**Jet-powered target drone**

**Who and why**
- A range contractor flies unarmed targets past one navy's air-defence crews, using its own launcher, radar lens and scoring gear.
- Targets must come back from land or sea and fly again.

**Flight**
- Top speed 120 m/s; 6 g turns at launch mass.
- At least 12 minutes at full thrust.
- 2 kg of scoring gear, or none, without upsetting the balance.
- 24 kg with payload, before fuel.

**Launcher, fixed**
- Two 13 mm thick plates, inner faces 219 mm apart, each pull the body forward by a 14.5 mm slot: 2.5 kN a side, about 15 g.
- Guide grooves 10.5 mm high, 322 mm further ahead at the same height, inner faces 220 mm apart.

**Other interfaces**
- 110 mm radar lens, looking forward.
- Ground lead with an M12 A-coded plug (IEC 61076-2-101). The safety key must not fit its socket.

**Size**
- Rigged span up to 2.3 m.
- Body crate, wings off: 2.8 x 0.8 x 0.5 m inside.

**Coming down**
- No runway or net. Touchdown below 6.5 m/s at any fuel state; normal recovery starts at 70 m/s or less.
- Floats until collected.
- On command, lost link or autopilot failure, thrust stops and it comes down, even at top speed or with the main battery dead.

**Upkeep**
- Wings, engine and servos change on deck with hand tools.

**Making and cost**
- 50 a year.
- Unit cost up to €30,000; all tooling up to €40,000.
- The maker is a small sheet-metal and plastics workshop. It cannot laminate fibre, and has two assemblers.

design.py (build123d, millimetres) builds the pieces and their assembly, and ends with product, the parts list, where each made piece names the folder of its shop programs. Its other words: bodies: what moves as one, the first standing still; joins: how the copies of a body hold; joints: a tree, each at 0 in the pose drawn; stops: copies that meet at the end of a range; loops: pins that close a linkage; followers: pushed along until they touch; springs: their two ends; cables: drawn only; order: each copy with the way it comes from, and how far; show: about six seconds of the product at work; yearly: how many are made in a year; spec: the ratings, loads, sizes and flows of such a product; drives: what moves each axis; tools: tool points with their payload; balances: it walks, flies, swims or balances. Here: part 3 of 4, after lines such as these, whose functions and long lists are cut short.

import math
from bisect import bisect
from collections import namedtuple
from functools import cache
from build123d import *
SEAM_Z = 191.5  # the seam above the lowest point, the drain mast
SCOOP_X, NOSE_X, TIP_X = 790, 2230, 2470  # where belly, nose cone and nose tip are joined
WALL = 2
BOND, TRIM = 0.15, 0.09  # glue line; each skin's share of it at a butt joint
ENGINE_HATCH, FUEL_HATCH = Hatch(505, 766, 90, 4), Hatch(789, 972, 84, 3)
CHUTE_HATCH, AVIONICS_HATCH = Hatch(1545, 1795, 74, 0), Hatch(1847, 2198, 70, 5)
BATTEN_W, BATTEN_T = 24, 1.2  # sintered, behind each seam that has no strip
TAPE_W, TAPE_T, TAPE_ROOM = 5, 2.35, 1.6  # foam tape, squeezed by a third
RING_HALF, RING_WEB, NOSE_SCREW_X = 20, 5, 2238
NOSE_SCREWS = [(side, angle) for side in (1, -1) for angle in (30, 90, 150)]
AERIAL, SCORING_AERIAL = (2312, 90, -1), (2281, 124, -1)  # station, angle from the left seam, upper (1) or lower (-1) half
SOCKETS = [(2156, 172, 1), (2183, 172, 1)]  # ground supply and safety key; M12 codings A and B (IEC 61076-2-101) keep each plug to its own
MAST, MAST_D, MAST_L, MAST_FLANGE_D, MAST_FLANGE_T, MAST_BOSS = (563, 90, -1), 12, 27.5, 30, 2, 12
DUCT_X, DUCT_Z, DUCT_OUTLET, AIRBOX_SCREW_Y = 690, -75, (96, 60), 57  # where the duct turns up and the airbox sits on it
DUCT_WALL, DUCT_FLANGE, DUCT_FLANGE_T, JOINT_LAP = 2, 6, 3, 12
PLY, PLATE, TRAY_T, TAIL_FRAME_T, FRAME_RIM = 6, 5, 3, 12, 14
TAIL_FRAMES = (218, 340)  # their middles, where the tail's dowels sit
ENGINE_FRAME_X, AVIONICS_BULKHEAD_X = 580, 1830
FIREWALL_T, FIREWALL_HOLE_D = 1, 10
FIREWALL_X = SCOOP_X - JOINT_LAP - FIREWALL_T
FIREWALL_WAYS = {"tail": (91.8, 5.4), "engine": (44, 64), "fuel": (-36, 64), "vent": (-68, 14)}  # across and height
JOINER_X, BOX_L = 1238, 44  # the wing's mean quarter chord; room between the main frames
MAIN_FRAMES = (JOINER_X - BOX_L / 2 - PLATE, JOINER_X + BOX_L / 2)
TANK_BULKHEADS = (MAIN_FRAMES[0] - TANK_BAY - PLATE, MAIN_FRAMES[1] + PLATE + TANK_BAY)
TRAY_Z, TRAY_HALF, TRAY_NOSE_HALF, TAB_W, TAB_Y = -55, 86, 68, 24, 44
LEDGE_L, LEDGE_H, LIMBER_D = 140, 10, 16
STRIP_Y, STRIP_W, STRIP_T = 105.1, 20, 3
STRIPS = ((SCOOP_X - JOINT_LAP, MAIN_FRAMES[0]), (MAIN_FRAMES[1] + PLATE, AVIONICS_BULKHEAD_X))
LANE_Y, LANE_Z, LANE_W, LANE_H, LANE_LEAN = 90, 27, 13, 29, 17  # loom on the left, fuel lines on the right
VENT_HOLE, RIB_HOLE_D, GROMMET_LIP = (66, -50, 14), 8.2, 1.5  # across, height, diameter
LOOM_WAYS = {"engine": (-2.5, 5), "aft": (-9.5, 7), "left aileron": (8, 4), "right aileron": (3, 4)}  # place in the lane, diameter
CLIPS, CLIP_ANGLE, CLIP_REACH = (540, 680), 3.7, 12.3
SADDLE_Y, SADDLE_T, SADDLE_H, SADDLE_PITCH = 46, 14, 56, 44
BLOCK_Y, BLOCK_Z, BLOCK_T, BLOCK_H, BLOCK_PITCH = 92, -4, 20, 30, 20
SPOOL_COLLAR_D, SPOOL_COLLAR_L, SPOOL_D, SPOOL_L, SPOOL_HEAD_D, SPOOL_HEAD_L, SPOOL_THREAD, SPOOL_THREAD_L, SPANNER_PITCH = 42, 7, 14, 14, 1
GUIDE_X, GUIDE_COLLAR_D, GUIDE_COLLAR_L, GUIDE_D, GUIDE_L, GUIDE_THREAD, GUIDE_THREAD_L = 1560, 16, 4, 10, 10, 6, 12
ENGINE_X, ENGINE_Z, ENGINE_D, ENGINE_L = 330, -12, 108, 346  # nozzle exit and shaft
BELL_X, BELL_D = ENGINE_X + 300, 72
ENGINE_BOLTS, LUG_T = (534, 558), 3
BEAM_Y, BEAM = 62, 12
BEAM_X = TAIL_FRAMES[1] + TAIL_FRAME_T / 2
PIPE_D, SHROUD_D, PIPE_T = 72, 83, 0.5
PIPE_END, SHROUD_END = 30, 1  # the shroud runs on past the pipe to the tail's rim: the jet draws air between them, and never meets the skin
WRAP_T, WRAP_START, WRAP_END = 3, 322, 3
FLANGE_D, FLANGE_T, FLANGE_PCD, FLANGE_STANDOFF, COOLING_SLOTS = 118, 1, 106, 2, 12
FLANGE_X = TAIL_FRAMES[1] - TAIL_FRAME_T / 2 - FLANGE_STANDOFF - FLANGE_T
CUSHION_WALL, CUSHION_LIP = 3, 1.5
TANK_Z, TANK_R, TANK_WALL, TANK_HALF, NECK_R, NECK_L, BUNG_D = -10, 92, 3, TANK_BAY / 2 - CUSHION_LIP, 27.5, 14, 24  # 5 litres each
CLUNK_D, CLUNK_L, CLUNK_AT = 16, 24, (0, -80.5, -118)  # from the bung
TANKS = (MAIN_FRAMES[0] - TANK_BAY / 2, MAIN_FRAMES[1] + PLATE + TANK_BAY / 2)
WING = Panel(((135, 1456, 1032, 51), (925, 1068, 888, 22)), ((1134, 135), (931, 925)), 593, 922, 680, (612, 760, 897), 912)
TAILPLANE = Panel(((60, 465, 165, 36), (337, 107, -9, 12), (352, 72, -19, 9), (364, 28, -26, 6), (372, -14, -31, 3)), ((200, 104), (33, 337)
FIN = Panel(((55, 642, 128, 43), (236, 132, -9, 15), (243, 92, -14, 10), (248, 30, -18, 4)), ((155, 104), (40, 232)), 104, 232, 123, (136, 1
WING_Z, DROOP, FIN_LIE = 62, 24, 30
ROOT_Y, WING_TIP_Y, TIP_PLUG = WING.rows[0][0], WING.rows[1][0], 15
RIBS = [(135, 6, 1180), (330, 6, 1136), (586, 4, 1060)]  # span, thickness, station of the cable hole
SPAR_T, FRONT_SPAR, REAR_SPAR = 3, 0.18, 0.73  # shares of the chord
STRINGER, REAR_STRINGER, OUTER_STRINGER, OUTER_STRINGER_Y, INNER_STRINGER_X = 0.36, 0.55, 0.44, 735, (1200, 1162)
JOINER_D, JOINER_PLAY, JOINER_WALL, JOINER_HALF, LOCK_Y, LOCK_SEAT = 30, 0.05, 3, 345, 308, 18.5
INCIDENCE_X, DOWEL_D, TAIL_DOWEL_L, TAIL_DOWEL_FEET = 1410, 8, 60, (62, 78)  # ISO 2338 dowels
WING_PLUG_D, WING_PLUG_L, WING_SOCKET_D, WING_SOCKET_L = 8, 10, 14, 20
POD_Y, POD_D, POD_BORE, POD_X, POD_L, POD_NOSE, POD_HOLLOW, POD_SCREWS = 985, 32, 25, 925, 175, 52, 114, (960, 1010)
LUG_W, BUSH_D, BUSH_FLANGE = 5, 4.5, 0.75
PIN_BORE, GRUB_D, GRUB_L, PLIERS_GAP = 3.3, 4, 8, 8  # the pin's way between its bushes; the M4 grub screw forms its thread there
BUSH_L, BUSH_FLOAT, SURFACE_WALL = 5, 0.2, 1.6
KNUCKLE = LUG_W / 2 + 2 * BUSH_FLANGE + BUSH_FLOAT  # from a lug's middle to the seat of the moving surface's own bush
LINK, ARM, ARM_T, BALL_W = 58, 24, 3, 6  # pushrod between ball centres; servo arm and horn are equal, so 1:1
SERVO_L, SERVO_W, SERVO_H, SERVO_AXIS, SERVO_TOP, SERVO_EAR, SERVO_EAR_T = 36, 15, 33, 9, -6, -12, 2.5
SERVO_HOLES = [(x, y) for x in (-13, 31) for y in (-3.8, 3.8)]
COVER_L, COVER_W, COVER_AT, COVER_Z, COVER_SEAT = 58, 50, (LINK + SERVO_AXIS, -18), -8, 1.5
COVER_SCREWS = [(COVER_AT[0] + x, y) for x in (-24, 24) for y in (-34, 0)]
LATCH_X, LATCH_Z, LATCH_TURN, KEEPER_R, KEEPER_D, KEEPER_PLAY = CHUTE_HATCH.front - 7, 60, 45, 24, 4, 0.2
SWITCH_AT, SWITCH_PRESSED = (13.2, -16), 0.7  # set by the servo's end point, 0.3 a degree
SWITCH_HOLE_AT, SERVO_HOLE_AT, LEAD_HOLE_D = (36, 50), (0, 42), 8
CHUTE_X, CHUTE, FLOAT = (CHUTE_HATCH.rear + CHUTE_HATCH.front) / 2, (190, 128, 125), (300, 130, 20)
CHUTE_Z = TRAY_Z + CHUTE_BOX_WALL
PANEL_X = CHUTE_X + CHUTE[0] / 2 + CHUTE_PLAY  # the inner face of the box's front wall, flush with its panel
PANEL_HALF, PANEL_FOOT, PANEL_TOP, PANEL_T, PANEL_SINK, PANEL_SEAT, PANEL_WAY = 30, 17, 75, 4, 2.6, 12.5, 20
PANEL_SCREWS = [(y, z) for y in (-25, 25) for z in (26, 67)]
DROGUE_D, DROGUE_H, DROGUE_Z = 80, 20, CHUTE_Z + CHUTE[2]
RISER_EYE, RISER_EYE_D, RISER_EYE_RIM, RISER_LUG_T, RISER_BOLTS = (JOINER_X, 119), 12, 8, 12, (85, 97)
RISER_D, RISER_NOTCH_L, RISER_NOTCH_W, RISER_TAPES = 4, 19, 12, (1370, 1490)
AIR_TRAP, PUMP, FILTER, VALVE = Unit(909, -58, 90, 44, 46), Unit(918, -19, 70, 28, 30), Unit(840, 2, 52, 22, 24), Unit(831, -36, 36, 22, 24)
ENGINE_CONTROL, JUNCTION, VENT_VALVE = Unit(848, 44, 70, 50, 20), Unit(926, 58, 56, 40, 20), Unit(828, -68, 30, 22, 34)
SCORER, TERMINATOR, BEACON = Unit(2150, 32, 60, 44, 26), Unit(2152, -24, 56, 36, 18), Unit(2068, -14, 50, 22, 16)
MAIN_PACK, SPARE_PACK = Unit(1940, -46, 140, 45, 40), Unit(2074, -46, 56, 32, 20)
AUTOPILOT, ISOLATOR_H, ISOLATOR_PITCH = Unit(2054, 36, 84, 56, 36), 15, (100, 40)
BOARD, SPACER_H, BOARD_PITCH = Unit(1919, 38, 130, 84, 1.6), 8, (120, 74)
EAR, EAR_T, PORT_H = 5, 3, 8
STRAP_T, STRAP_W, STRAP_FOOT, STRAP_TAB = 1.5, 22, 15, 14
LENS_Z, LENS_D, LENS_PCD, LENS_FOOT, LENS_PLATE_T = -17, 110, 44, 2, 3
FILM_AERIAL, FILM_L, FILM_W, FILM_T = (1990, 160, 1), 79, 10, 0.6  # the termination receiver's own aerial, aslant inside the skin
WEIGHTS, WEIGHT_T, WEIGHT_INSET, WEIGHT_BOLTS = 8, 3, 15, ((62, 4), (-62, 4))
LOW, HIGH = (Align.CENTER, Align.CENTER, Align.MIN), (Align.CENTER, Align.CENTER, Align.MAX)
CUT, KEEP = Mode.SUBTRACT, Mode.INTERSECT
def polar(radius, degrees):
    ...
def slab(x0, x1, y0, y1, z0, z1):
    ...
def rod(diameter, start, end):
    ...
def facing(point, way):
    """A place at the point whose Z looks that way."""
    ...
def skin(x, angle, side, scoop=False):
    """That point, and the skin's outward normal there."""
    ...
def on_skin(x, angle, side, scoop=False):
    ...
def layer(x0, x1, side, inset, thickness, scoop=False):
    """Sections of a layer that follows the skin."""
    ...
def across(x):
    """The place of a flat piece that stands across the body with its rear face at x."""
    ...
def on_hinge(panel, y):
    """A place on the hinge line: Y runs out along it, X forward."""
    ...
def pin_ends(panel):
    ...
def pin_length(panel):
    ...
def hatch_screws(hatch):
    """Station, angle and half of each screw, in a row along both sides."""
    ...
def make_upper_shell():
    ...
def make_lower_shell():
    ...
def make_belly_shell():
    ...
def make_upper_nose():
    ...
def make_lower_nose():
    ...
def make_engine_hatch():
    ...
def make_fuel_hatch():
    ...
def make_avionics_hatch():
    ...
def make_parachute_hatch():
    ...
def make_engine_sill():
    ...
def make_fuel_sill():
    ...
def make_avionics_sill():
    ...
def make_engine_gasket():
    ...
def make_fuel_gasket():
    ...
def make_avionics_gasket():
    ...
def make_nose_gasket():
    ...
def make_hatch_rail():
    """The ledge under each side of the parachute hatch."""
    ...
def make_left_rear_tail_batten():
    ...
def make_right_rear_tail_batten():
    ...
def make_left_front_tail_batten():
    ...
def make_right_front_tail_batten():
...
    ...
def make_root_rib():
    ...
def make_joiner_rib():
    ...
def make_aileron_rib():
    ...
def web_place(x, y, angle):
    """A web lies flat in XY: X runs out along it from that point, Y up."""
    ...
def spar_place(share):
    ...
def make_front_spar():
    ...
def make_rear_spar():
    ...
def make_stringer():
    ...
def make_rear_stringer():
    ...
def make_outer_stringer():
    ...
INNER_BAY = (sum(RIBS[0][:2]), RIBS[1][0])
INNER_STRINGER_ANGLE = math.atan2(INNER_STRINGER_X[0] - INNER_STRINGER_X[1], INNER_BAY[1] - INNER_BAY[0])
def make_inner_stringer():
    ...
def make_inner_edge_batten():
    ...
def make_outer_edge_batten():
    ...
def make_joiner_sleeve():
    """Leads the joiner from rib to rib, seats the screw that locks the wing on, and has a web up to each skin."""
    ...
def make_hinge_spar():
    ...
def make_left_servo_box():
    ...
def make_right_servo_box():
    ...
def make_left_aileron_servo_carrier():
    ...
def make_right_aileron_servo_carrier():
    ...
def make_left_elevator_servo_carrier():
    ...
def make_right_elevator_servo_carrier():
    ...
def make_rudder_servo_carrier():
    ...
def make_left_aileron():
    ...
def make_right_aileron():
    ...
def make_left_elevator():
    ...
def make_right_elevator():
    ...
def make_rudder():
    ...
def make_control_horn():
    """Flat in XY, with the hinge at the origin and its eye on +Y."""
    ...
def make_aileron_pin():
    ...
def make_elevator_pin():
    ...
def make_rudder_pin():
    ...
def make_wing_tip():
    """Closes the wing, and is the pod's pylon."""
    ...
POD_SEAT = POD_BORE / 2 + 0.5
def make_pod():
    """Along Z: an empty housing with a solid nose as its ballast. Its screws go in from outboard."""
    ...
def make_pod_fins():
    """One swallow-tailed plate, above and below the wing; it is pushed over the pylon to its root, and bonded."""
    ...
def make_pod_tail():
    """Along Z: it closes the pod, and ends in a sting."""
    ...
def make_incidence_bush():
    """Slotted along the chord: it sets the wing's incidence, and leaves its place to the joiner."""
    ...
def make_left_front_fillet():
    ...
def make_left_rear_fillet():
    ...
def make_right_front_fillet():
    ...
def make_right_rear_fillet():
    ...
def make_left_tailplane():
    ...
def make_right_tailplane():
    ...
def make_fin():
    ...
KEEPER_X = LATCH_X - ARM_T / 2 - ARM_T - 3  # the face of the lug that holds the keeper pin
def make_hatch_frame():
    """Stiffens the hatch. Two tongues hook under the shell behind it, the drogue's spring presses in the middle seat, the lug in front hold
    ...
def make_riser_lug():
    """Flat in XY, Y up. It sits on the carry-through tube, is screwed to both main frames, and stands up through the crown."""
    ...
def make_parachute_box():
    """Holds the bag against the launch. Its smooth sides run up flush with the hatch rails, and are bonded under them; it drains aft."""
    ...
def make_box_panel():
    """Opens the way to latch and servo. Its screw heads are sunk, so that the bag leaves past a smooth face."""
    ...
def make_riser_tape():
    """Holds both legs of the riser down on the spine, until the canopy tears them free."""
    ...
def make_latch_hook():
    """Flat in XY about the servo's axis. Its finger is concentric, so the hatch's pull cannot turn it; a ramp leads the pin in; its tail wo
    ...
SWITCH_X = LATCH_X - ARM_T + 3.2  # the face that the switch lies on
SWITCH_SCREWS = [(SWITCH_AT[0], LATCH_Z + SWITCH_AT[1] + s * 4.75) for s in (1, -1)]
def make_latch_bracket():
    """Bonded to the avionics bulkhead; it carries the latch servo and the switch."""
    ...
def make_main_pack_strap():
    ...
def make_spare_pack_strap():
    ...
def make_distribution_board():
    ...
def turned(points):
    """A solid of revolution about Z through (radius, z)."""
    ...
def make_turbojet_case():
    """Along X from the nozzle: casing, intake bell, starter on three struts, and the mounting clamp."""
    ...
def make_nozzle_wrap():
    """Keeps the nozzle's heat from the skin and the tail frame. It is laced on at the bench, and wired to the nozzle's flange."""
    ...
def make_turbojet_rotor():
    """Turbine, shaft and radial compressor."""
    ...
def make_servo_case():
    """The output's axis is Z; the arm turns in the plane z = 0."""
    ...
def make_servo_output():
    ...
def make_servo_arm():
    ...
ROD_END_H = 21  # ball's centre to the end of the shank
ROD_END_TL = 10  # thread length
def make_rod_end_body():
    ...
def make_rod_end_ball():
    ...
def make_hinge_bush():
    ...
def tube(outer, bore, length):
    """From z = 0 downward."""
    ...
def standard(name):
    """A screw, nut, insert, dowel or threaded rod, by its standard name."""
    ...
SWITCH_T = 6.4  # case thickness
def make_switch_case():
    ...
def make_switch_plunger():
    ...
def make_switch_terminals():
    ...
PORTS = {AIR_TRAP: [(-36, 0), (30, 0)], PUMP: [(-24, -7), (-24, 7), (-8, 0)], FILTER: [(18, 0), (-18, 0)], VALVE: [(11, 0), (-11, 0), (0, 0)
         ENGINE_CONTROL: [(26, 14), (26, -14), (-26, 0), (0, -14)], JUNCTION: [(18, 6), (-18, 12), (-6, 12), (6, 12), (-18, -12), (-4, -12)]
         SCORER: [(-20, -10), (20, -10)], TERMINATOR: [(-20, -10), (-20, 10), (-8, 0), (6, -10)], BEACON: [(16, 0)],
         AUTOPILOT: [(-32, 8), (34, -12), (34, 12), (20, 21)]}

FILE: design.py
def equipment(unit, round_body=False):
    """A unit on a foot with two ears; its plugs or hose ports look up."""
    with BuildPart() as part:
        if round_body:
            add(rod(unit.width, (-unit.length / 2, 0, unit.height - unit.width / 2), (unit.length / 2, 0, unit.height - unit.width / 2)))
            fillet(part.edges().filter_by(GeomType.CIRCLE), 3)
            Box(unit.length - 8, 14, unit.height / 2, align=LOW)
        else:
            Box(unit.length, unit.width, unit.height, align=LOW)
            fillet(part.edges().filter_by(Axis.Z), 3)
        with BuildSketch():
            if unit is AUTOPILOT:
                RectangleRounded(ISOLATOR_PITCH[0] + 12, ISOLATOR_PITCH[1] + 14, 5)
                with GridLocations(*ISOLATOR_PITCH, 2, 2):
                    Circle(1.7, mode=CUT)
            else:
                SlotOverall(unit.length + 4 * EAR, 12)
                with GridLocations(unit.length + 2 * EAR, 0, 2, 1):
                    Circle(1.7, mode=CUT)
        extrude(amount=EAR_T)
        add([rod(9, (x, y, unit.height - 6), (x, y, unit.height + PORT_H)) for x, y in PORTS[unit]])
        if unit is AUTOPILOT:
            add(rod(34, (0, 0, unit.height), (0, 0, unit.height + 9)))  # satellite aerial
    return part.part


def soft_block(length, width, height, radius):
    with BuildPart() as block:
        Box(length, width, height, align=LOW)
        fillet(block.edges(), radius)
    return block.part


def make_isolator():
    return turned([(0, -6), (1.5, -6), (1.5, 0), (5, 0), (5, ISOLATOR_H), (1.5, ISOLATOR_H), (1.5, ISOLATOR_H - 4), (0, ISOLATOR_H - 4)])


def make_reflector():
    """A Luneburg lens on its foot, along Z."""
    foot = LENS_D / 2 + LENS_FOOT
    with BuildPart() as lens:
        with Locations((0, 0, foot)):
            Sphere(LENS_D / 2)
        Cylinder(LENS_PCD / 2 + 7, foot - 40, align=LOW)
        add([rod(4, (*polar(LENS_PCD / 2, a), 0), (*polar(LENS_PCD / 2, a), 10)) for a in (90, 210, 330)], mode=CUT)
    return lens.part


def aerial(height):
    return turned([(0, -8), (3, -8), (3, 0.1), (6, 0.1), (6, 3), (3.5, 8), (3, height - 1), (2, height), (0, height)])


def make_termination_aerial():
    """A film dipole, stuck on the skin."""
    x = FILM_AERIAL[0]
    with BuildPart() as film:
        loft(layer(x - FILM_L / 2, x + FILM_L / 2, 1, WALL + 0.05, FILM_T))
        with Locations(inside_skin(FILM_AERIAL, 0)):
            Box(FILM_L, FILM_W, 30, rotation=(0, 0, 20), mode=KEEP)
        with Locations(inside_skin(FILM_AERIAL, FILM_T / 2)):
            Cylinder(3, 4, align=LOW)
    return film.part


def make_socket():
    return turned([(0, -16), (8, -16), (8, 0.05), (10, 0.05), (10, 2), (6, 2), (6, -5), (0, -5)])


def make_socket_plug():
    """Screws in to its seal; a coin turns it."""
    with BuildPart() as plug:
        add(turned([(0, -4.5), (6, -4.5), (6, 2), (8.5, 2), (8.5, 3.5), (7.5, 4.5), (0, 4.5)]))
        add(slab(-5, 5, -1, 1, 3, 5), mode=CUT)
    return plug.part


def grommet(width, length, thickness, wall=1, lip=(GROMMET_LIP, 1), leads=()):
    """Lines a hole or slot in a plate that lies on z = 0. With leads (place along it, diameter) it is closed round them."""
    with BuildPart() as part:
        layers = [(0, 0, thickness, Mode.ADD), (lip[0], -lip[1], lip[1], Mode.ADD), (lip[0], thickness, lip[1], Mode.ADD)]
        for grow, z, height, mode in layers + [(-wall, -2, thickness + 4, CUT)] * (not leads):
            with BuildSketch(Plane.XY.offset(z)):
                if length > width:
                    SlotOverall(length + 2 * grow, width + 2 * grow)
                else:
                    Circle(width / 2 + grow)
            extrude(amount=height, mode=mode)
        for x, d in leads:
            add(rod(d, (x, 0, -2), (x, 0, thickness + 2)), mode=CUT)
    return part.part


WASHER_T = 1.6


def make_weight_washer():
    with BuildPart() as washer:
        Cylinder(6, WASHER_T, align=LOW)
        Hole(3.2)
    return washer.part


def make_loom_clip():
    """Its sticky foot lies on z = 0, and the leads run along X."""
    with BuildPart() as clip:
        add([slab(-10, 10, -5, 5, 0, 1.5), slab(-3, 3, -2, 2, 0, CLIP_REACH), rod(14, (-3, 0, CLIP_REACH), (3, 0, CLIP_REACH))])
        add(rod(10, (-3, 0, CLIP_REACH), (3, 0, CLIP_REACH)), mode=CUT)
    return clip.part


def make_wing_plug():
    """Its nose enters the socket as the wing slides home, after the incidence pin has found its bush."""
    r = WING_PLUG_D / 2
    return turned([(0, -RIBS[0][1] - 6), (6.5, -RIBS[0][1] - 6), (6.5, -RIBS[0][1]), (r, -RIBS[0][1]), (r, WING_PLUG_L - 1.5), (r - 1, WING_PLUG_L), (0, WING_PLUG_L)])


def make_wing_socket():
    bore, outer = WING_PLUG_D / 2 + 0.02, WING_SOCKET_D / 2
    return turned([(0, WING_PLUG_L), (bore, WING_PLUG_L), (bore, 2), (bore + 1.5, 0.3), (outer, 0.3), (outer, WING_SOCKET_L), (0, WING_SOCKET_L)])


BUNG_PIPE = 6.5


def make_tank_bung():
    """Its screw swells the rubber in the neck and behind the wall. Feed and vent pass through it side by side."""
    with BuildPart() as bung:
        add(turned([(0, -10), (BUNG_D / 2 - 1, -10), (BUNG_D / 2 + 1.5, -7), (BUNG_D / 2 + 1.5, -5), (BUNG_D / 2, -TANK_WALL), (BUNG_D / 2, 0), (17, 0), (17, 3),
                    (2.7, 3), (2.7, 5), (0, 5)]))
        with Locations((BUNG_PIPE, 0, -16), (-BUNG_PIPE, 0, -16)):
            Cylinder(3, 28, align=LOW)
            Cylinder(2, 28, align=LOW, mode=CUT)
    return bung.part


def make_drogue():
    """Its spring closed up, in its cloth."""
    return tube(DROGUE_D, DROGUE_D - 6, DROGUE_H)


# ================================================================ where the copies go
UP = Pos(0, 0, SEAM_Z) * Rot(0, 0, -90)  # from the aircraft's own axes to the floor's
AHEAD, ASTERN, DOWN, LEFT = (1, 0, 0), (-1, 0, 0), (0, 0, -1), (0, 1, 0)
SIDES = (1, -1)  # left, right
WINGS = (Pos(0, 0, WING_Z), Pos(0, 0, WING_Z) * Rot(180, 0, 0))
# name, panel, place, and the side of the panel on which the linkage lies
Surface = namedtuple("Surface", "name panel place hand")
SURFACES = [Surface("left aileron", WING, WINGS[0], -1), Surface("right aileron", WING, WINGS[1], 1),
            Surface("left elevator", TAILPLANE, Rot(-DROOP, 0, 0), -1), Surface("right elevator", TAILPLANE, Rot(180 + DROOP, 0, 0), 1),
            Surface("rudder", FIN, Rot(90, 0, 0), -1)]
HINGES = [s.place * on_hinge(s.panel, s.panel.horn) for s in SURFACES]
EYES = [h * Pos(0, 0, s.hand * ARM) for h, s in zip(HINGES, SURFACES)]
LUGS = [s.place * on_hinge(s.panel, y) for s in SURFACES for y in s.panel.lugs]
OUTWARD = Rot(-90, 0, 0)  # turns Z out along a hinge
LATCH = Plane(origin=(LATCH_X, 0, LATCH_Z), x_dir=DOWN, z_dir=ASTERN).location
SERVOS = [h * Pos(LINK, 0, 0) * OUTWARD for h in HINGES] + [LATCH]
ARMS = [p * Rot(0, 0, 90 + 90 * s.hand) for p, s in zip(SERVOS, SURFACES)] + [LATCH * Rot(0, 0, -90)]
BALL_Y = (ARM_T + BALL_W) / 2
LINKS = [e * Pos(x, 0, 0) for e in EYES for x in (0, LINK)]  # at the horn, then at the arm
SWITCH = Plane(origin=(SWITCH_X, SWITCH_AT[0], LATCH_Z + SWITCH_AT[1]), x_dir=(0, 0, 1), z_dir=ASTERN).location * Rot(0, 0, 180)
PLUNGER = SWITCH * Pos(0, -SWITCH_PRESSED, 0)
PODS = [Plane(origin=(POD_X, s * POD_Y, WING_Z), x_dir=(0, s, 0), z_dir=AHEAD).location for s in SIDES]
POD_SEATS = [w * Pos(x, POD_Y, 0) * OUTWARD for w in WINGS for x in POD_SCREWS]
SCREW_ROWS = {"Engine sill-1": hatch_screws(ENGINE_HATCH), "Fuel sill-1": hatch_screws(FUEL_HATCH), "Avionics sill-1": hatch_screws(AVIONICS_HATCH),
              "Nose ring-1": [(NOSE_SCREW_X, angle, side) for side, angle in NOSE_SCREWS]}
SKIN_SCREWS, INSERTED_IN = zip(*[(on_skin(*s), name) for name, row in SCREW_ROWS.items() for s in row])
TANK_FRAMES = MAIN_FRAMES + TANK_BULKHEADS
WEB_X = NOSE_X - RING_HALF + RING_WEB
LENS_PLATE_X = WEB_X + WEIGHTS * WEIGHT_T
WEIGHT_SEATS = [facing((LENS_PLATE_X + LENS_PLATE_T, y, z), AHEAD) for y, z in WEIGHT_BOLTS]
SWITCH_LEADS = (1.2, -1.2)
BUNGS = [Plane(origin=(x + s * (TANK_HALF + NECK_L), 0, TANK_Z), x_dir=(0, s, 0), z_dir=(s, 0, 0)).location for x, s in zip(TANKS, (-1, 1))]
BOARD_Z = TRAY_Z + SPACER_H
FRAME_BOLTS = [facing((x, y, z), (s, 0, 0)) for x, s in ((MAIN_FRAMES[0], -1), (MAIN_FRAMES[1] + PLATE, 1)) for y, z in SADDLE_SCREWS + BLOCK_SCREWS + RISER_SCREWS]
FRAME_BOLTS += [facing((ENGINE_FRAME_X + PLATE, y, z), AHEAD) for y, z in BEAM_SCREWS]
FRAME_BOLTS += [Pos(x, s * BEAM_Y, ENGINE_Z + LUG_T) for x in ENGINE_BOLTS for s in SIDES]


def inside_skin(place, gap, scoop=False):
    """That far inside the skin, with Z looking in and X forward."""
    p, n = skin(*place, scoop)
    return Plane(origin=p - n * (WALL + gap), x_dir=Vector(AHEAD) - n * n.X, z_dir=-n).location


MAST_AT = inside_skin(MAST, BOND, scoop=True)
CLIP_PLACES = [inside_skin((x, CLIP_ANGLE, 1), 2 * BOND + BATTEN_T) for x in CLIPS]


def in_lane(x, side):
    return across(x) * Pos(side * LANE_Y, LANE_Z) * Rot(0, 0, 90 + side * LANE_LEAN)


def on_tray(unit, lift=0):
    return Pos(unit.x, unit.y, TRAY_Z + lift)


def spot(place, x=0, y=0, z=0):
    return (place * Pos(x, y, z)).position


def at(x, y, z):
    return [round(v, 3) for v in spot(UP, x, y, z)]


def point(place, x=0, y=0, z=0):
    return at(*spot(place, x, y, z))


def way(place, x=0, y=0, z=0):
    return [round(v, 6) for v in spot(place, x, y, z) - place.position]


def toward(direction):
    return way(UP, *direction)


def copies(part, places):
    return [part.moved(UP * place) for place in places]


if __name__ == "__main__":
    assembly = Compound(children=[
        UP * make_upper_shell(),  # Upper shell-1
        UP * make_lower_shell(),  # Lower shell-1
        UP * make_belly_shell(),  # Belly shell-1
        UP * make_upper_nose(),  # Upper nose-1
        UP * make_lower_nose(),  # Lower nose-1
        UP * make_nose_ring(),  # Nose ring-1
        UP * make_nose_gasket(),  # Nose gasket-1
        UP * facing((TIP_X, 0, 0), AHEAD) * make_nose_tip(),  # Nose tip-1
        UP * make_engine_hatch(),  # Engine hatch-1
        UP * make_fuel_hatch(),  # Fuel hatch-1
        UP * make_avionics_hatch(),  # Avionics hatch-1
        UP * make_parachute_hatch(),  # Parachute hatch-1
        UP * make_engine_sill(),  # Engine sill-1
        UP * make_fuel_sill(),  # Fuel sill-1
        UP * make_avionics_sill(),  # Avionics sill-1
        UP * make_engine_gasket(),  # Engine gasket-1
        UP * make_fuel_gasket(),  # Fuel gasket-1
        UP * make_avionics_gasket(),  # Avionics gasket-1
        *copies(make_hatch_rail(), [Pos(CHUTE_X, 0, 0) * Rot(0, 0, a) for a in (0, 180)]),  # Hatch rail
        UP * make_left_rear_tail_batten(),  # Left rear tail batten-1
        UP * make_right_rear_tail_batten(),  # Right rear tail batten-1
        UP * make_left_front_tail_batten(),  # Left front tail batten-1
        UP * make_right_front_tail_batten(),  # Right front tail batten-1
        UP * make_left_avionics_batten(),  # Left avionics batten-1
        UP * make_right_avionics_batten(),  # Right avionics batten-1
        UP * make_left_nose_batten(),  # Left nose batten-1
        UP * make_right_nose_batten(),  # Right nose batten-1
        *copies(standard("INSERT M4x8"), [p * Pos(0, 0, -WALL - 0.1) for p in SKIN_SCREWS]),  # Skin insert
        *copies(standard("ISO7380 M4x10"), [p * Pos(0, 0, 0.04) for p in SKIN_SCREWS]),  # Skin screw
        UP * make_intake(),  # Intake-1
        UP * make_intake_duct(),  # Intake duct-1
        *copies(standard("INSERT M4x8"), [Pos(x, y, DUCT_Z) for x, y in AIRBOX_SCREWS]),  # Duct insert
        UP * make_airbox(),  # Airbox-1
        UP * across(BELL_X + TAPE_ROOM) * Pos(0, ENGINE_Z) * tube(BELL_D + 2 * TAPE_W, BELL_D, TAPE_T),  # Airbox gasket-1
        *copies(standard("ISO7380 M4x10"), [Pos(x, y, DUCT_Z + DUCT_FLANGE_T) for x, y in AIRBOX_SCREWS]),  # Airbox screw
        UP * across(FIREWALL_X) * make_firewall(),  # Firewall-1
        *copies(grommet(FIREWALL_HOLE_D, 0, FIREWALL_T), [across(FIREWALL_X) * Pos(*p) for p in FIREWALL_WAYS.values()]),  # Firewall grommet
        UP * MAST_AT * make_drain_mast(),  # Drain mast-1
        UP * across(TAIL_FRAMES[0] - TAIL_FRAME_T / 2) * make_rear_tail_frame(),  # Rear tail frame-1
        UP * across(TAIL_FRAMES[1] - TAIL_FRAME_T / 2) * make_front_tail_frame(),  # Front tail frame-1
        UP * across(ENGINE_FRAME_X) * make_engine_frame(),  # Engine frame-1
        *copies(make_engine_beam(), [Pos(BEAM_X, y, z) for y, z in BEAM_SCREWS]),  # Engine beam
        *copies(standard("ISO7380 M5x20"), [facing((BEAM_X - TAIL_FRAME_T, y, z), ASTERN) for y, z in BEAM_SCREWS]),  # Beam bolt
        *copies(make_main_frame(), map(across, MAIN_FRAMES)),  # Main frame
        *copies(grommet(LANE_W, LANE_H, PLATE), [in_lane(x, s) for x in TANK_FRAMES for s in SIDES]),  # Lane grommet
        *copies(grommet(2 * (NECK_R + CUSHION_WALL), 0, PLATE, CUSHION_WALL, (6, CUSHION_LIP)), [across(x) * Pos(0, TANK_Z) for x in TANK_FRAMES]),  # Tank cushion
        UP * in_lane(AVIONICS_BULKHEAD_X, 1) * grommet(LANE_W, LANE_H, PLY, leads=LOOM_WAYS.values()),  # Loom seal-1
        UP * across(AVIONICS_BULKHEAD_X) * Pos(*SERVO_HOLE_AT) * grommet(LEAD_HOLE_D, 0, PLY, lip=(0.6, 1), leads=[(0, 3)]),  # Servo lead seal-1
        UP * across(AVIONICS_BULKHEAD_X) * Pos(*SWITCH_HOLE_AT) * Rot(0, 0, 90) * grommet(LEAD_HOLE_D, 0, PLY, lip=(0.6, 1), leads=[(s, 1.5) for s in SWITCH_LEADS]),  # Switch lead seal-1
        *copies(make_loom_clip(), CLIP_PLACES),  # Loom clip
        UP * across(ENGINE_FRAME_X) * Pos(-VENT_HOLE[0], VENT_HOLE[1]) * grommet(VENT_HOLE[2], 0, PLATE),  # Vent grommet-1
        *copies(make_tank_bulkhead(), map(across, TANK_BULKHEADS)),  # Tank bulkhead
        UP * across(AVIONICS_BULKHEAD_X) * make_avionics_bulkhead(),  # Avionics bulkhead-1
        *copies(make_tray_ledge(), [across(AVIONICS_BULKHEAD_X + s * PLY) * Pos(0, TRAY_Z - TRAY_T - LEDGE_H / 2) for s in (-1, 1)]),  # Tray ledge
        *copies(make_joiner_saddle(), [Pos(JOINER_X, s * SADDLE_Y + SADDLE_T / 2, WING_Z) * OUTWARD for s in SIDES]),  # Joiner saddle
        UP * Pos(JOINER_X, 0, WING_Z) * OUTWARD * make_joiner_tube(),  # Joiner tube-1

        *copies(make_launch_block(), [Pos(JOINER_X, s * BLOCK_Y, BLOCK_Z) for s in SIDES]),  # Launch block
        *copies(standard("ISO7380 M5x14"), FRAME_BOLTS),  # Frame bolt
        *copies(make_launch_spool(), [facing((JOINER_X, s * (BLOCK_Y + BLOCK_T / 2), 0), (0, s, 0)) for s in SIDES]),  # Launch spool
        *copies(make_guide_pin(), [facing((GUIDE_X, s * STRIP_Y, 0), (0, s, 0)) for s in SIDES]),  # Guide pin
        UP * Pos(0, RISER_LUG_T / 2, 0) * Rot(90, 0, 0) * make_riser_lug(),  # Riser lug-1
        *copies(standard("ISO7040 M6"), [facing((GUIDE_X, s * (STRIP_Y - STRIP_T), 0), (0, -s, 0)) for s in SIDES] + [p * Pos(0, 0, WASHER_T) for p in WEIGHT_SEATS]),  # Lock nut
        *copies(make_rear_seam_strip(), [Pos(STRIPS[0][0], s * (STRIP_Y - STRIP_T / 2), 0) for s in SIDES]),  # Rear seam strip
        *copies(make_front_seam_strip(), [Pos(STRIPS[1][0], s * (STRIP_Y - STRIP_T / 2), 0) for s in SIDES]),  # Front seam strip
        UP * Pos(0, 0, TRAY_Z - TRAY_T) * make_fuel_tray(),  # Fuel tray-1
        UP * Pos(0, 0, TRAY_Z - TRAY_T) * make_parachute_floor(),  # Parachute floor-1
        UP * make_parachute_box(),  # Parachute box-1
        UP * make_box_panel(),  # Box panel-1
        *copies(standard("TAPPING 2.9x9.5"), [facing((PANEL_X + PANEL_SINK, y, z), ASTERN) for y, z in PANEL_SCREWS]),  # Panel screw
        UP * Pos(CHUTE_X, 0, TRAY_Z - TRAY_T - FLOAT[2]) * make_flotation_block(),  # Flotation block-1
        UP * Pos(0, 0, TRAY_Z - TRAY_T) * make_avionics_tray(),  # Avionics tray-1
        UP * Pos(ENGINE_X, 0, ENGINE_Z) * make_turbojet_case(),  # Turbojet case-1
        UP * Pos(ENGINE_X, 0, ENGINE_Z) * make_turbojet_rotor(),  # Turbojet rotor-1
        UP * Pos(ENGINE_X, 0, ENGINE_Z) * make_nozzle_wrap(),  # Nozzle wrap-1
        UP * across(FLANGE_X) * Pos(0, ENGINE_Z) * make_exhaust_flange(),  # Exhaust flange-1
        UP * across(PIPE_END) * Pos(0, ENGINE_Z) * make_exhaust_pipe(),  # Exhaust pipe-1
        UP * across(SHROUD_END) * Pos(0, ENGINE_Z) * make_exhaust_shroud(),  # Exhaust shroud-1
        UP * across(WRAP_START) * Pos(0, ENGINE_Z) * tube(SHROUD_D + 2 * WRAP_T, SHROUD_D, WRAP_START - WRAP_END),  # Exhaust wrap-1
        *copies(tube(9, 4.3, FLANGE_STANDOFF), [facing((FLANGE_X + FLANGE_T, y, z), ASTERN) for y, z in FLANGE_SCREWS]),  # Flange washer
        *copies(standard("ISO7380 M4x10"), [facing((FLANGE_X, y, z), ASTERN) for y, z in FLANGE_SCREWS]),  # Flange screw
        *copies(make_fuel_tank(), [Plane(origin=(x, 0, TANK_Z), z_dir=(s, 0, 0)).location for x, s in zip(TANKS, (-1, 1))]),  # Fuel tank
        *copies(make_tank_bung(), BUNGS),  # Tank bung
        *copies(tube(CLUNK_D, 4, CLUNK_L), [b * Pos(*CLUNK_AT) for b in BUNGS]),  # Fuel clunk
        UP * on_tray(AIR_TRAP) * equipment(AIR_TRAP, True),  # Air trap-1
        UP * on_tray(PUMP) * equipment(PUMP, True),  # Fuel pump-1
        UP * on_tray(FILTER) * equipment(FILTER, True),  # Fuel filter-1
        UP * on_tray(VALVE) * equipment(VALVE),  # Stop valve-1
        UP * on_tray(VENT_VALVE) * equipment(VENT_VALVE),  # Vent valve-1
        UP * on_tray(ENGINE_CONTROL) * equipment(ENGINE_CONTROL),  # Engine controller-1
        UP * on_tray(JUNCTION) * equipment(JUNCTION),  # Loom junction-1
        UP * on_tray(SCORER) * equipment(SCORER),  # Scoring unit-1
        UP * on_tray(TERMINATOR) * equipment(TERMINATOR),  # Termination receiver-1
        UP * on_tray(BEACON) * equipment(BEACON),  # Beacon-1
        *copies(standard("ISO7380 M3x6"), [Pos(x, y, TRAY_Z + EAR_T) for x, y in FUEL_SCREWS + AVIONICS_SCREWS] + [Pos(x, y, TRAY_Z + STRAP_T) for x, y in STRAP_SCREWS]),  # Tray screw
        UP * on_tray(MAIN_PACK) * soft_block(*MAIN_PACK[2:], 2),  # Main pack-1
        UP * on_tray(SPARE_PACK) * soft_block(*SPARE_PACK[2:], 2),  # Termination pack-1
        UP * on_tray(MAIN_PACK) * make_main_pack_strap(),  # Main pack strap-1
        UP * on_tray(SPARE_PACK) * make_spare_pack_strap(),  # Termination pack strap-1
        UP * on_tray(BOARD, SPACER_H) * make_distribution_board(),  # Distribution board-1
        *copies(tube(6, 3.2, SPACER_H), [Pos(x, y, BOARD_Z) for x, y in BOARD_SCREWS]),  # Board spacer
        *copies(standard("ISO7380 M3x14"), [Pos(x, y, BOARD_Z + BOARD.height) for x, y in BOARD_SCREWS]),  # Board screw
        *copies(make_isolator(), [Pos(x, y, TRAY_Z) for x, y in ISOLATORS]),  # Isolator
        UP * on_tray(AUTOPILOT, ISOLATOR_H) * equipment(AUTOPILOT),  # Autopilot-1
        *copies(standard("ISO7380 M3x6"), [Pos(x, y, TRAY_Z + ISOLATOR_H + EAR_T) for x, y in ISOLATORS]),  # Autopilot screw
        *copies(make_trim_weight(), [across(WEB_X + k * WEIGHT_T) for k in range(WEIGHTS)]),  # Trim weight
        *copies(make_weight_washer(), WEIGHT_SEATS),  # Weight washer
        *copies(standard("ISO4017 M6x45"), [Plane(origin=(WEB_X - RING_WEB, y, z), x_dir=LEFT, z_dir=ASTERN).location for y, z in WEIGHT_BOLTS]),  # Weight bolt
        UP * across(LENS_PLATE_X) * make_reflector_plate(),  # Reflector plate-1
        UP * across(LENS_PLATE_X + LENS_PLATE_T) * Pos(0, LENS_Z) * make_reflector(),  # Radar reflector-1
        *copies(standard("ISO7380 M4x12"), [facing((LENS_PLATE_X, y, z), ASTERN) for y, z in LENS_SCREWS]),  # Reflector screw
        UP * on_skin(*AERIAL) * aerial(56),  # Telemetry aerial-1
        UP * on_skin(*SCORING_AERIAL) * aerial(24),  # Scoring aerial-1
        UP * make_termination_aerial(),  # Termination aerial-1
        *copies(standard("ISO4035 M6"), [inside_skin(a, 0.35) for a in (AERIAL, SCORING_AERIAL)]),  # Aerial nut
        UP * on_skin(*SOCKETS[0]) * make_socket(),  # Service socket-1
        UP * on_skin(*SOCKETS[1]) * make_socket(),  # Key socket-1
        *copies(standard("lock M16"), [inside_skin(s, 0.85) for s in SOCKETS]),  # Socket nut
        UP * on_skin(*SOCKETS[0]) * make_socket_plug(),  # Socket cap-1
        UP * on_skin(*SOCKETS[1]) * make_socket_plug(),  # Safety key-1
        UP * Pos(CHUTE_X, 0, CHUTE_Z) * soft_block(*CHUTE, 20),  # Parachute-1
        *copies(make_riser_tape(), [Pos(x, 0, 0) for x in RISER_TAPES]),  # Riser tape
        UP * Pos(CHUTE_X, 0, DROGUE_Z + DROGUE_H) * make_drogue(),  # Drogue-1
        UP * make_hatch_frame(),  # Hatch frame-1
        UP * facing((KEEPER_X - 12, 0, LATCH_Z + KEEPER_R), AHEAD) * standard("ISO2338 4x20"),  # Keeper pin-1
        UP * make_latch_bracket(),  # Latch bracket-1
        UP * across(LATCH_X - ARM_T / 2 - ARM_T) * Pos(0, LATCH_Z) * make_latch_hook(),  # Latch hook-1
        UP * LATCH * Pos(0, 0, ARM_T * 1.5) * standard("ISO7380 M3x10"),  # Hook screw-1
        UP * LATCH * Pos(ARM, 0, ARM_T * 1.5) * standard("ISO7380 M3x6"),  # Hook bolt-1
        UP * SWITCH * make_switch_case(),  # Latch switch-1
        UP * SWITCH * make_switch_terminals(),  # Latch switch terminals-1
        UP * PLUNGER * make_switch_plunger(),  # Latch switch plunger-1
        *copies(standard("TAPPING 2.2x13"), [facing((SWITCH_X - SWITCH_T, y, z), ASTERN) for y, z in SWITCH_SCREWS]),  # Switch screw
        UP * Pos(JOINER_X, 0, WING_Z) * make_wing_joiner(),  # Wing joiner-1
        UP * WINGS[0] * make_left_front_fillet(),  # Left front fillet-1
        UP * WINGS[0] * make_left_rear_fillet(),  # Left rear fillet-1
        UP * WINGS[1] * make_right_front_fillet(),  # Right front fillet-1
        UP * WINGS[1] * make_right_rear_fillet(),  # Right rear fillet-1
        *copies(make_incidence_bush(), [w * Pos(INCIDENCE_X, ROOT_Y, 0) * Rot(90, 0, 0) for w in WINGS]),  # Incidence bush
        *copies(make_wing_socket(), [w * Pos(RIBS[0][2], ROOT_Y, 0) * Rot(90, 0, 0) for w in WINGS]),  # Wing socket
        UP * WINGS[0] * make_left_upper_wing_skin(),  # Left upper wing skin-1
        UP * WINGS[0] * make_left_lower_wing_skin(),  # Left lower wing skin-1
        UP * WINGS[1] * make_right_upper_wing_skin(),  # Right upper wing skin-1
        UP * WINGS[1] * make_right_lower_wing_skin(),  # Right lower wing skin-1
        *copies(make_root_rib(), [w * Pos(0, sum(RIBS[0][:2]), 0) * Rot(90, 0, 0) for w in WINGS]),  # Root rib
        *copies(make_joiner_rib(), [w * Pos(0, sum(RIBS[1][:2]), 0) * Rot(90, 0, 0) for w in WINGS]),  # Joiner rib
        *copies(grommet(RIB_HOLE_D, 0, RIBS[1][1]), [w * Pos(RIBS[1][2], RIBS[1][0], 0) * OUTWARD for w in WINGS]),  # Rib grommet
        *copies(make_aileron_rib(), [w * Pos(0, sum(RIBS[2][:2]), 0) * Rot(90, 0, 0) for w in WINGS]),  # Aileron rib
        *copies(make_front_spar(), [w * spar_place(FRONT_SPAR) for w in WINGS]),  # Front spar
        *copies(make_rear_spar(), [w * spar_place(REAR_SPAR) for w in WINGS]),  # Rear spar
        *copies(make_stringer(), [w * spar_place(STRINGER) for w in WINGS]),  # Stringer
        *copies(make_rear_stringer(), [w * spar_place(REAR_STRINGER) for w in WINGS]),  # Rear stringer
        *copies(make_outer_stringer(), [w * spar_place(OUTER_STRINGER) for w in WINGS]),  # Outer stringer
        *copies(make_inner_stringer(), [w * web_place(INNER_STRINGER_X[0], INNER_BAY[0], INNER_STRINGER_ANGLE) for w in WINGS]),  # Inner stringer
        *copies(make_inner_edge_batten(), WINGS),  # Inner edge batten
        *copies(make_outer_edge_batten(), WINGS),  # Outer edge batten
        *copies(make_hinge_spar(), WINGS),  # Hinge spar
        *copies(make_joiner_sleeve(), [Pos(JOINER_X, 0, WING_Z) * Rot(0, 0, a) for a in (0, 180)]),  # Joiner sleeve
        *copies(standard("ISO7380 M5x35"), [facing((JOINER_X, s * LOCK_Y, WING_Z - LOCK_SEAT), DOWN) for s in SIDES]),  # Wing screw
        *copies(standard("ISO2338 8x24"), [w * Pos(INCIDENCE_X, ROOT_Y - 14, 0) * OUTWARD for w in WINGS]),  # Incidence pin
        *copies(make_wing_plug(), [w * Pos(RIBS[0][2], ROOT_Y, 0) * Rot(90, 0, 0) for w in WINGS]),  # Wing plug
        UP * WINGS[0] * make_left_servo_box(),  # Left servo box-1
        UP * WINGS[1] * make_right_servo_box(),  # Right servo box-1
        *copies(make_wing_tip(), WINGS),  # Wing tip
        *copies(make_pod(), PODS),  # Tip pod
        *copies(make_pod_fins(), WINGS),  # Pod fins
        *copies(make_pod_tail(), PODS),  # Pod tail
        *copies(standard("INSERT M3x6"), [p * Pos(0, 0, -POD_D / 2) for p in POD_SEATS]),  # Pod insert
        *copies(standard("ISO4762 M3x10"), [p * Pos(0, 0, -POD_SEAT) for p in POD_SEATS]),  # Pod screw
        UP * SURFACES[2].place * make_left_tailplane(),  # Left tailplane-1
        UP * SURFACES[3].place * make_right_tailplane(),  # Right tailplane-1
        UP * SURFACES[4].place * Rot(0, 0, FIN_LIE) * make_fin(),  # Fin-1
        *copies(standard(f"ISO2338 {DOWEL_D}x{TAIL_DOWEL_L}"), [s.place * Pos(x, y, 0) * OUTWARD for s in SURFACES[2:] for x, y in zip(TAIL_FRAMES, TAIL_DOWEL_FEET)]),  # Tail dowel
        UP * SURFACES[0].place * make_left_aileron(),  # Left aileron-1
        UP * SURFACES[1].place * make_right_aileron(),  # Right aileron-1
        UP * SURFACES[2].place * make_left_elevator(),  # Left elevator-1
        UP * SURFACES[3].place * make_right_elevator(),  # Right elevator-1
        UP * SURFACES[4].place * make_rudder(),  # Rudder-1
        *copies(make_aileron_pin(), [s.place * on_hinge(WING, pin_ends(WING)[0]) * OUTWARD for s in SURFACES[:2]]),  # Aileron pin
        *copies(make_elevator_pin(), [s.place * on_hinge(TAILPLANE, pin_ends(TAILPLANE)[0]) * OUTWARD for s in SURFACES[2:4]]),  # Elevator pin
        UP * SURFACES[4].place * on_hinge(FIN, pin_ends(FIN)[0]) * OUTWARD * make_rudder_pin(),  # Rudder pin-1
        *copies(standard(f"ISO4026 M{GRUB_D}x{GRUB_L}"), [s.place * on_hinge(s.panel, pin_ends(s.panel)[0]) * OUTWARD * Pos(0, 0, pin_length(s.panel) + 0.5 + GRUB_L) for s in SURFACES]),  # Grub screw
        *copies(make_hinge_bush(), [p * Pos(0, LUG_W / 2, 0) * OUTWARD for p in LUGS] + [p * Pos(0, KNUCKLE, 0) * Rot(90, 0, 0) for p in LUGS]),  # Hinge bush
        *copies(make_control_horn(), [h * Rot(90 * s.hand, 0, 0) * Pos(0, 0, -ARM_T / 2) for h, s in zip(HINGES, SURFACES)]),  # Control horn
        UP * SURFACES[0].place * make_left_aileron_servo_carrier(),  # Left aileron servo carrier-1
        UP * SURFACES[1].place * make_right_aileron_servo_carrier(),  # Right aileron servo carrier-1
        UP * SURFACES[2].place * make_left_elevator_servo_carrier(),  # Left elevator servo carrier-1
        UP * SURFACES[3].place * make_right_elevator_servo_carrier(),  # Right elevator servo carrier-1
        UP * SURFACES[4].place * make_rudder_servo_carrier(),  # Rudder servo carrier-1
        *copies(standard("TAPPING 2.9x9.5"), [h * facing((x, y, -s.hand * (COVER_Z - COVER_SEAT)), (0, 0, s.hand)) for h, s in zip(HINGES, SURFACES) for x, y in COVER_SCREWS]),  # Carrier screw
        *copies(make_servo_case(), SERVOS),  # Servo case
        *copies(make_servo_output(), ARMS),  # Servo output
        *copies(standard("TAPPING 2.9x9.5"), [p * Pos(x, y, SERVO_EAR) for p in SERVOS for x, y in SERVO_HOLES]),  # Servo screw
        *copies(make_servo_arm(), ARMS),  # Servo arm
        *copies(standard("ISO7380 M3x8"), [p * Pos(0, 0, ARM_T / 2) for p in SERVOS[:-1]]),  # Arm screw
        *copies(make_rod_end_body(), [p * Pos(0, BALL_Y, 0) * Rot(0, 90 if k % 2 else -90, 0) for k, p in enumerate(LINKS)]),  # Rod end
        *copies(make_rod_end_ball(), [p * Pos(0, BALL_Y, 0) for p in LINKS]),  # Rod end ball
        *copies(standard("ROD M3x30"), [e * Pos(LINK / 2 + 15, BALL_Y, 0) * Rot(0, 90, 0) for e in EYES]),  # Pushrod
        *copies(standard("ISO4032 M3"), [e * facing((LINK / 2 + s * (ROD_END_H - LINK / 2), BALL_Y, 0), (s, 0, 0)) for e in EYES for s in SIDES]),  # Jam nut
        *copies(standard("ISO4762 M3x14"), [p * Pos(0, BALL_Y + BALL_W / 2, 0) * OUTWARD for p in LINKS]),  # Link bolt
        *copies(standard("ISO10511 M3"), [p * Pos(0, -ARM_T / 2, 0) * Rot(90, 0, 0) for p in LINKS]),  # Link nut
    ])


# ================================================================ the product
def made(material, finish, *names, **more):
    return {n: {"folder": n.lower().replace(" ", "_"), "material": material, "finish": finish, **more} for n in names}


def bought(name, material, finish, grams, **more):
    return {"bought": name, "material": material, "finish": finish, "grams": grams, **more}


def thread(male, d, pitch, start, end):
    return {"male": male, "d": d, "pitch": pitch, "from": list(start), "to": list(end)}


def each(name, first, last=None):
    """Copies first to last, or the first so many."""
    return [f"{name}-{k}" for k in (range(first, last + 1) if last else range(1, first + 1))]


def both(*names):
    return [f"{side} {n}" for n in names for side in ("Left", "Right")]


WHITE, ORANGE, ALLOY = "#e9ebec paint", "#d9441c paint", "aluminium 6061-T6"
SERVO = "brushless servo 15 mm, steel gears, magnetic encoder, sealed, 7.4 V, 1.5 A, 2.4 N m"
TURBOJET = "turbojet 240 N, 108 x 346, with brushless starter motor and mounting clamp"
ROD_END, MICROSWITCH = "stainless female rod end M3, right-hand, bore 3, 2.4 kN", "sealed subminiature microswitch 20 x 10 x 6.4, IP67, 3 A, solder"
pieces = {
    **made("PC", WHITE, "Upper shell", "Lower shell", "Belly shell", "Upper nose", "Lower nose", "Engine hatch", "Fuel hatch", "Avionics hatch",
           "Parachute hatch", *both("upper wing skin", "lower wing skin")),
    **made("PA12", WHITE, "Intake", *both("front fillet", "rear fillet", "elevator servo carrier"), "Rudder servo carrier", "Hinge spar", *both("aileron servo carrier")),
    **made("PA12", ORANGE, "Fin", "Rudder", *both("tailplane", "elevator", "aileron")),
    **made("PA12", "grey paint", "Wing tip", "Pod fins"),
    **made("PA12", "dark grey plastic", "Nose ring", "Engine sill", "Fuel sill", "Avionics sill", "Hatch rail", "Intake duct", "Hatch frame", "Latch bracket",
           "Joiner sleeve", *both("servo box"), "Airbox", "Parachute box", "Box panel", "Inner edge batten", "Outer edge batten",
           *both("rear tail batten", "front tail batten", "avionics batten", "nose batten")),
    **made("PA12", "#232428 paint", "Pod tail"),
    **made(ALLOY, "aluminium", "Rear tail frame", "Front tail frame", "Engine frame", "Engine beam", "Main frame", "Joiner saddle", "Launch block", "Rear seam strip",
           "Front seam strip", "Fuel tray", "Avionics tray", "Riser lug", "Control horn", "Latch hook", "Joiner tube", "Firewall", "Reflector plate"),
    **made(ALLOY, "#232428 paint", "Tip pod", "Nose tip", "Drain mast"),
    **made("aluminium 7075-T6", "aluminium", "Wing joiner", "Root rib", "Joiner rib", "Front spar", "Rear spar"),
    **made("aluminium 5052-H32", "aluminium", "Main pack strap", "Termination pack strap"),
    **made("plywood", "birch", "Avionics bulkhead", "Tank bulkhead", "Parachute floor", "Tray ledge", "Aileron rib",
           "Stringer", "Rear stringer", "Outer stringer", "Inner stringer"),
    **made("stainless steel 316", "stainless steel", "Aileron pin", "Elevator pin", "Rudder pin", "Incidence bush"),
    **made("stainless steel 316", "stainless steel", "Launch spool", threads=[thread(True, SPOOL_THREAD, 1.5, (0, 0, -3), (0, 0, -SPOOL_THREAD_L))]),
    **made("stainless steel 316", "stainless steel", "Guide pin", threads=[thread(True, GUIDE_THREAD, 1, (0, 0, -2), (0, 0, -GUIDE_THREAD_L))]),
    **made("stainless steel 304", "stainless steel", "Exhaust flange", "Exhaust pipe", "Exhaust shroud", "Trim weight"),
    **made("HDPE", "#e8e2c8 plastic", "Fuel tank"),
    **made("foam", "white plastic", "Flotation block"),
    **made("FR4", "green", "Distribution board"),
    **{n: {"bought": b, "finish": "stainless steel"} for n, b in {
        "Skin screw": "ISO7380 M4x10", "Beam bolt": "ISO7380 M5x20", "Frame bolt": "ISO7380 M5x14", "Lock nut": "ISO7040 M6", "Flange screw": "ISO7380 M4x10",
        "Tray screw": "ISO7380 M3x6", "Board screw": "ISO7380 M3x14", "Autopilot screw": "ISO7380 M3x6", "Reflector screw": "ISO7380 M4x12", "Keeper pin": "ISO2338 4x20",
        "Hook screw": "ISO7380 M3x10", "Hook bolt": "ISO7380 M3x6", "Switch screw": "TAPPING 2.2x13", "Wing screw": "ISO7380 M5x35", "Incidence pin": "ISO2338 8x24",
        "Pod screw": "ISO4762 M3x10", "Tail dowel": f"ISO2338 {DOWEL_D}x{TAIL_DOWEL_L}", "Carrier screw": "TAPPING 2.9x9.5", "Panel screw": "TAPPING 2.9x9.5", "Servo screw": "TAPPING 2.9x9.5",
        "Arm screw": "ISO7380 M3x8", "Pushrod": "ROD M3x30", "Jam nut": "ISO4032 M3", "Link bolt": "ISO4762 M3x14", "Link nut": "ISO10511 M3",
        "Airbox screw": "ISO7380 M4x10", "Weight bolt": "ISO4017 M6x45", "Weight washer": "ISO7089 M6", "Aerial nut": "ISO4035 M6"}.items()},
    "Grub screw": bought("stainless grub screw M4 x 8, hexagon socket", "stainless steel", "stainless steel", 0.6,
                         threads=[thread(True, GRUB_D, -0.7, (0, 0, 0), (0, 0, -GRUB_L))]),
    "Skin insert": {"bought": "INSERT M4x8"},
    "Duct insert": {"bought": "INSERT M4x8"},
    "Pod insert": {"bought": "INSERT M3x6"},
    **{f"{name} gasket": bought("self-adhesive closed-cell neoprene foam tape 5 x 2.4", "foam", "black rubber", 2) for name in ("Engine", "Fuel", "Avionics", "Nose")},
    "Airbox gasket": bought("self-adhesive silicone sponge ring 72 x 82 x 2.4", "silicone rubber", "red rubber", 1.5),
    "Riser tape": bought("cloth break tape 25 wide", "fabric", "white fabric", 0.4),
    "Firewall grommet": bought("silicone grommet 10 for a 1 mm plate", "silicone rubber", "red rubber", 0.3),
    "Tank cushion": bought("rubber grommet 61, bore 55, for a 5 mm plate", "rubber NBR", "black rubber", 10),
    "Loom seal": bought("split cable seal 13 x 29 for four leads", "rubber NBR", "black rubber", 2.5),
    "Servo lead seal": bought("split cable seal 8 for one lead", "rubber NBR", "black rubber", 0.5),
    "Switch lead seal": bought("split cable seal 8 for two leads", "rubber NBR", "black rubber", 0.5),
    "Flange washer": bought("ceramic spacer washer 4.3 x 9 x 2", "steatite", "white", 0.3),
    "Loom clip": bought("adhesive cable clip 10 mm", "pa6", "white plastic", 1),
    **{n: bought("foil-faced ceramic-fibre exhaust wrap 3 mm, 1000 C, with lacing wire", "ceramic fibre felt", "aluminium", grams)
       for n, grams in (("Exhaust wrap", 70), ("Nozzle wrap", 14))},
    "Lane grommet": bought("oval rubber grommet 13 x 29 for a 5 mm plate", "rubber NBR", "black rubber", 1),
    "Vent grommet": bought("rubber grommet 14 for a 5 mm plate", "rubber NBR", "black rubber", 0.5),
    "Rib grommet": bought("rubber grommet 8.2 for a 6 mm plate", "rubber NBR", "black rubber", 0.3),
    "Turbojet case": bought(TURBOJET, "stainless steel", "stainless steel", 2350),
    "Turbojet rotor": bought(TURBOJET, "nickel alloy", "steel", 500),
    "Servo case": bought(SERVO, "aluminium", "black anodised aluminium", 44),
    "Servo output": bought(SERVO, "steel", "steel", 3, threads=[thread(False, 3, 0.5, (0, 0, -0.5), (0, 0, -7.5))]),
    "Servo arm": bought("aluminium servo arm 24 mm, 25-tooth spline", "aluminium", "aluminium", 3, threads=[thread(False, 3, 0.5, (0, ARM, ARM_T / 2), (0, ARM, -ARM_T / 2))]),
    "Rod end": bought(ROD_END, "stainless steel", "stainless steel", 4.5, threads=[thread(False, 3, 0.5, (0, 0, -ROD_END_H), (0, 0, ROD_END_TL - ROD_END_H))]),
    "Rod end ball": bought(ROD_END, "stainless steel", "stainless steel", 1.5),
    "Hinge bush": bought("flanged plain bush 3 x 4.5 x 5, flange 7.5, plastic", "filled pa6 with solid lubricant", "dark grey plastic", 0.1),
    "Latch switch": bought(MICROSWITCH, "pbt", "black plastic", 1.3),
    "Latch switch terminals": bought(MICROSWITCH, "brass", "silver-plated", 0.28),
    "Latch switch plunger": bought(MICROSWITCH, "pbt", "red plastic", 0.02),
    "Tank bung": bought("expanding fuel tank bung 24 mm, FKM, with clamp screw and two barbed pipes", "rubber FKM", "black rubber", 25),
    "Fuel clunk": bought("weighted felt fuel pickup 16 x 24", "brass", "brass", 25),  # hangs on its hose, and follows the fuel
    "Air trap": bought("air-trap header tank 125 ml with fill valve", "pa6", "#b9c24a plastic", 60),
    "Fuel pump": bought("brushless kerosene gear pump 12 V 30 W, potted, IP68", "aluminium", "aluminium", 130),
    "Fuel filter": bought("fuel filter 20 micron", "aluminium", "blue anodised aluminium", 35),
    "Stop valve": bought("fuel solenoid valve 12 V 3 W, closed at rest, potted, IP68", "stainless steel", "stainless steel", 70),
    "Vent valve": bought("float vent valve for 6 mm hose, shuts against water from outside", "acetal", "white plastic", 20),
    "Engine controller": bought("turbojet controller 12 V, 8 A at start, potted, with sealed plugs, IP68", "aluminium", "black anodised aluminium", 110),
    "Loom junction": bought("sealed multi-pin junction box, 6 ports, 10 A", "pa6", "grey plastic", 60),
    "Scoring unit": bought("miss-distance indicator 12 V 3 W", "aluminium", "aluminium", 180),
    "Termination receiver": bought("flight-termination receiver 6 to 8.4 V with aerial socket, servo and relay outputs", "aluminium", "red anodised aluminium", 70),
    "Beacon": bought("locator beacon 6 to 8.4 V 1 W", "abs", "yellow plastic", 35),
    "Autopilot": bought("target autopilot with telemetry radio in an aluminium box, 5 V 4 W", "aluminium", "aluminium", 260),
    "Main pack": bought("lithium battery pack 11.1 V 5 Ah, 30 A, with protection, balancing and thermistor", "lithium cells", "blue plastic", 480),
    "Termination pack": bought("lithium battery pack 7.4 V 1 Ah, with protection, balancing and thermistor", "lithium cells", "blue plastic", 70),
    "Board spacer": bought("spacer sleeve 3.2 x 6 x 8, nylon", "pa6", "white plastic", 0.2),
    "Isolator": bought("rubber buffer mount 10 x 15 M3, stud and tapped hole", "rubber on steel plates", "black rubber", 3,
                       threads=[thread(True, 3, 0.5, (0, 0, 0), (0, 0, -6)), thread(False, 3, 0.5, (0, 0, ISOLATOR_H), (0, 0, ISOLATOR_H - 4))]),
    "Radar reflector": bought("Luneburg radar reflector 110 mm", "polystyrene", "white plastic", 480,
                              threads=[thread(False, 4, 0.7, (*polar(LENS_PCD / 2, a), 0), (*polar(LENS_PCD / 2, a), 10)) for a in (90, 210, 330)]),
    "Telemetry aerial": bought("stub aerial 56 mm, 50 ohm", "abs", "dark grey plastic", 12, threads=[thread(True, 6, 1, (0, 0, 0), (0, 0, -8))]),
    "Scoring aerial": bought("stub aerial 24 mm, 50 ohm", "abs", "dark grey plastic", 7, threads=[thread(True, 6, 1, (0, 0, 0), (0, 0, -8))]),
    "Termination aerial": bought("self-adhesive film dipole aerial 79 x 10, 50 ohm", "polyimide", "black plastic", 2),
    **{n: bought(f"sealed M12 panel socket, {coding}-coded, 4 pins, 4 A", "brass", "black plastic", 20,
                 threads=[thread(True, 16, 1.5, (0, 0, 0), (0, 0, -16)), thread(False, 12, 1, (0, 0, 2), (0, 0, -5))])
       for n, coding in (("Service socket", "A"), ("Key socket", "B"))},
    "Socket nut": bought("panel lock nut M16 x 1.5, 19 across flats", "brass", "nickel", 3, threads=[thread(False, 16, 1.5, (0, 0, 0), (0, 0, 3))]),
    "Socket cap": bought("sealed M12 blanking plug", "pa6", "black plastic", 2, threads=[thread(True, 12, 1, (0, 0, 2), (0, 0, -4.5))]),
    "Safety key": bought("sealed M12 shorting plug, B-coded, with two bridges, 4 A", "brass", "black plastic", 8, threads=[thread(True, 12, 1, (0, 0, 2), (0, 0, -4.5))]),
    "Wing plug": bought("sealed blind-mate panel plug 8, 3 pins, 3 A", "brass", "nickel", 7),
    "Wing socket": bought("sealed blind-mate panel socket 8, 3 floating contacts, 3 A", "brass", "nickel", 9),
    # 27 kg sink at 5 m/s, 35 kg at 5.7. Reefed, it opens with 1.3 kN at 70 m/s, and with 3.75 kN in a termination at 120 m/s;
    # three seconds on, at 34 m/s or less, it fills with 1.6 kN.
    "Parachute": bought("pull-down-apex parachute 3.7 m, reefed to 0.26 m2 of drag area for 3 s by two line cutters, with riser, packed in its bag",
                        "fabric", "#e2641e fabric", 1240),
    "Drogue": bought("spring-loaded drogue parachute 0.6 m with bridle and hatch lanyard: conical spring, free length 220, 40 N when closed up to 20",
                     "stainless spring steel", "#e2641e fabric", 130),
}
pieces["Launch block"]["threads"] = [thread(False, SPOOL_THREAD, 1.5, (0, -BLOCK_T / 2, -BLOCK_Z), (0, BLOCK_T / 2, -BLOCK_Z))]

FIXED = ["Hinge spar-1", "Hinge spar-2", "Left tailplane-1", "Right tailplane-1", "Fin-1"]
PINS = ["Aileron pin-1", "Aileron pin-2", "Elevator pin-1", "Elevator pin-2", "Rudder pin-1"]
SHELLS = ("Upper shell-1", "Lower shell-1")
STRINGERS = ("Stringer", "Rear stringer", "Inner stringer", "Outer stringer")
bodies, joints, loops, drives, joins = {"airframe": ["Lower shell-1"]}, [], [], [], []


def glue(first, *others):
    joins.extend([first, other, "glue"] for other in others)


def put(names, start=(0, 0, 1), travel=60, **more):
    return {"put": [names] if isinstance(names, str) else names, "from": toward(start), "travel": travel, **more}


def first(name):
    return {"put": [name] if isinstance(name, str) else name}


def group(name, *steps):
    return {"group": name, "steps": list(steps)}


def screws(name, number, places, travel=20):
    """One step for each screw, along its own axis."""
    return [put(f"{name}-{number + k}", way(p, z=1), travel) for k, p in enumerate(places)]


def own_bushes(k):
    """The three that are bonded in a moving surface."""
    return each("Hinge bush", len(LUGS) + 3 * k + 1, len(LUGS) + 3 * k + 3)


def hinging(k):
    """Bushes and surface, then the pin and its grub screw from the tip."""
    s, hinge, n = SURFACES[k], HINGES[k], k + 1
    moving = s.name.capitalize() + "-1"
    return [put(each("Hinge bush", 3 * n - 2, 3 * n), way(hinge, y=1), 8),
            group(s.name, first(moving), put(f"Control horn-{n}", way(hinge, z=s.hand), 20),
                  {"put": own_bushes(k), "path": [toward(way(hinge, y=-BUSH_L)), toward(way(hinge, x=12))]}),
            put("@" + s.name, way(hinge, z=s.hand), 40),
            put(PINS[k], way(hinge, y=1), 390), put(f"Grub screw-{n}", way(hinge, y=1), 60)]
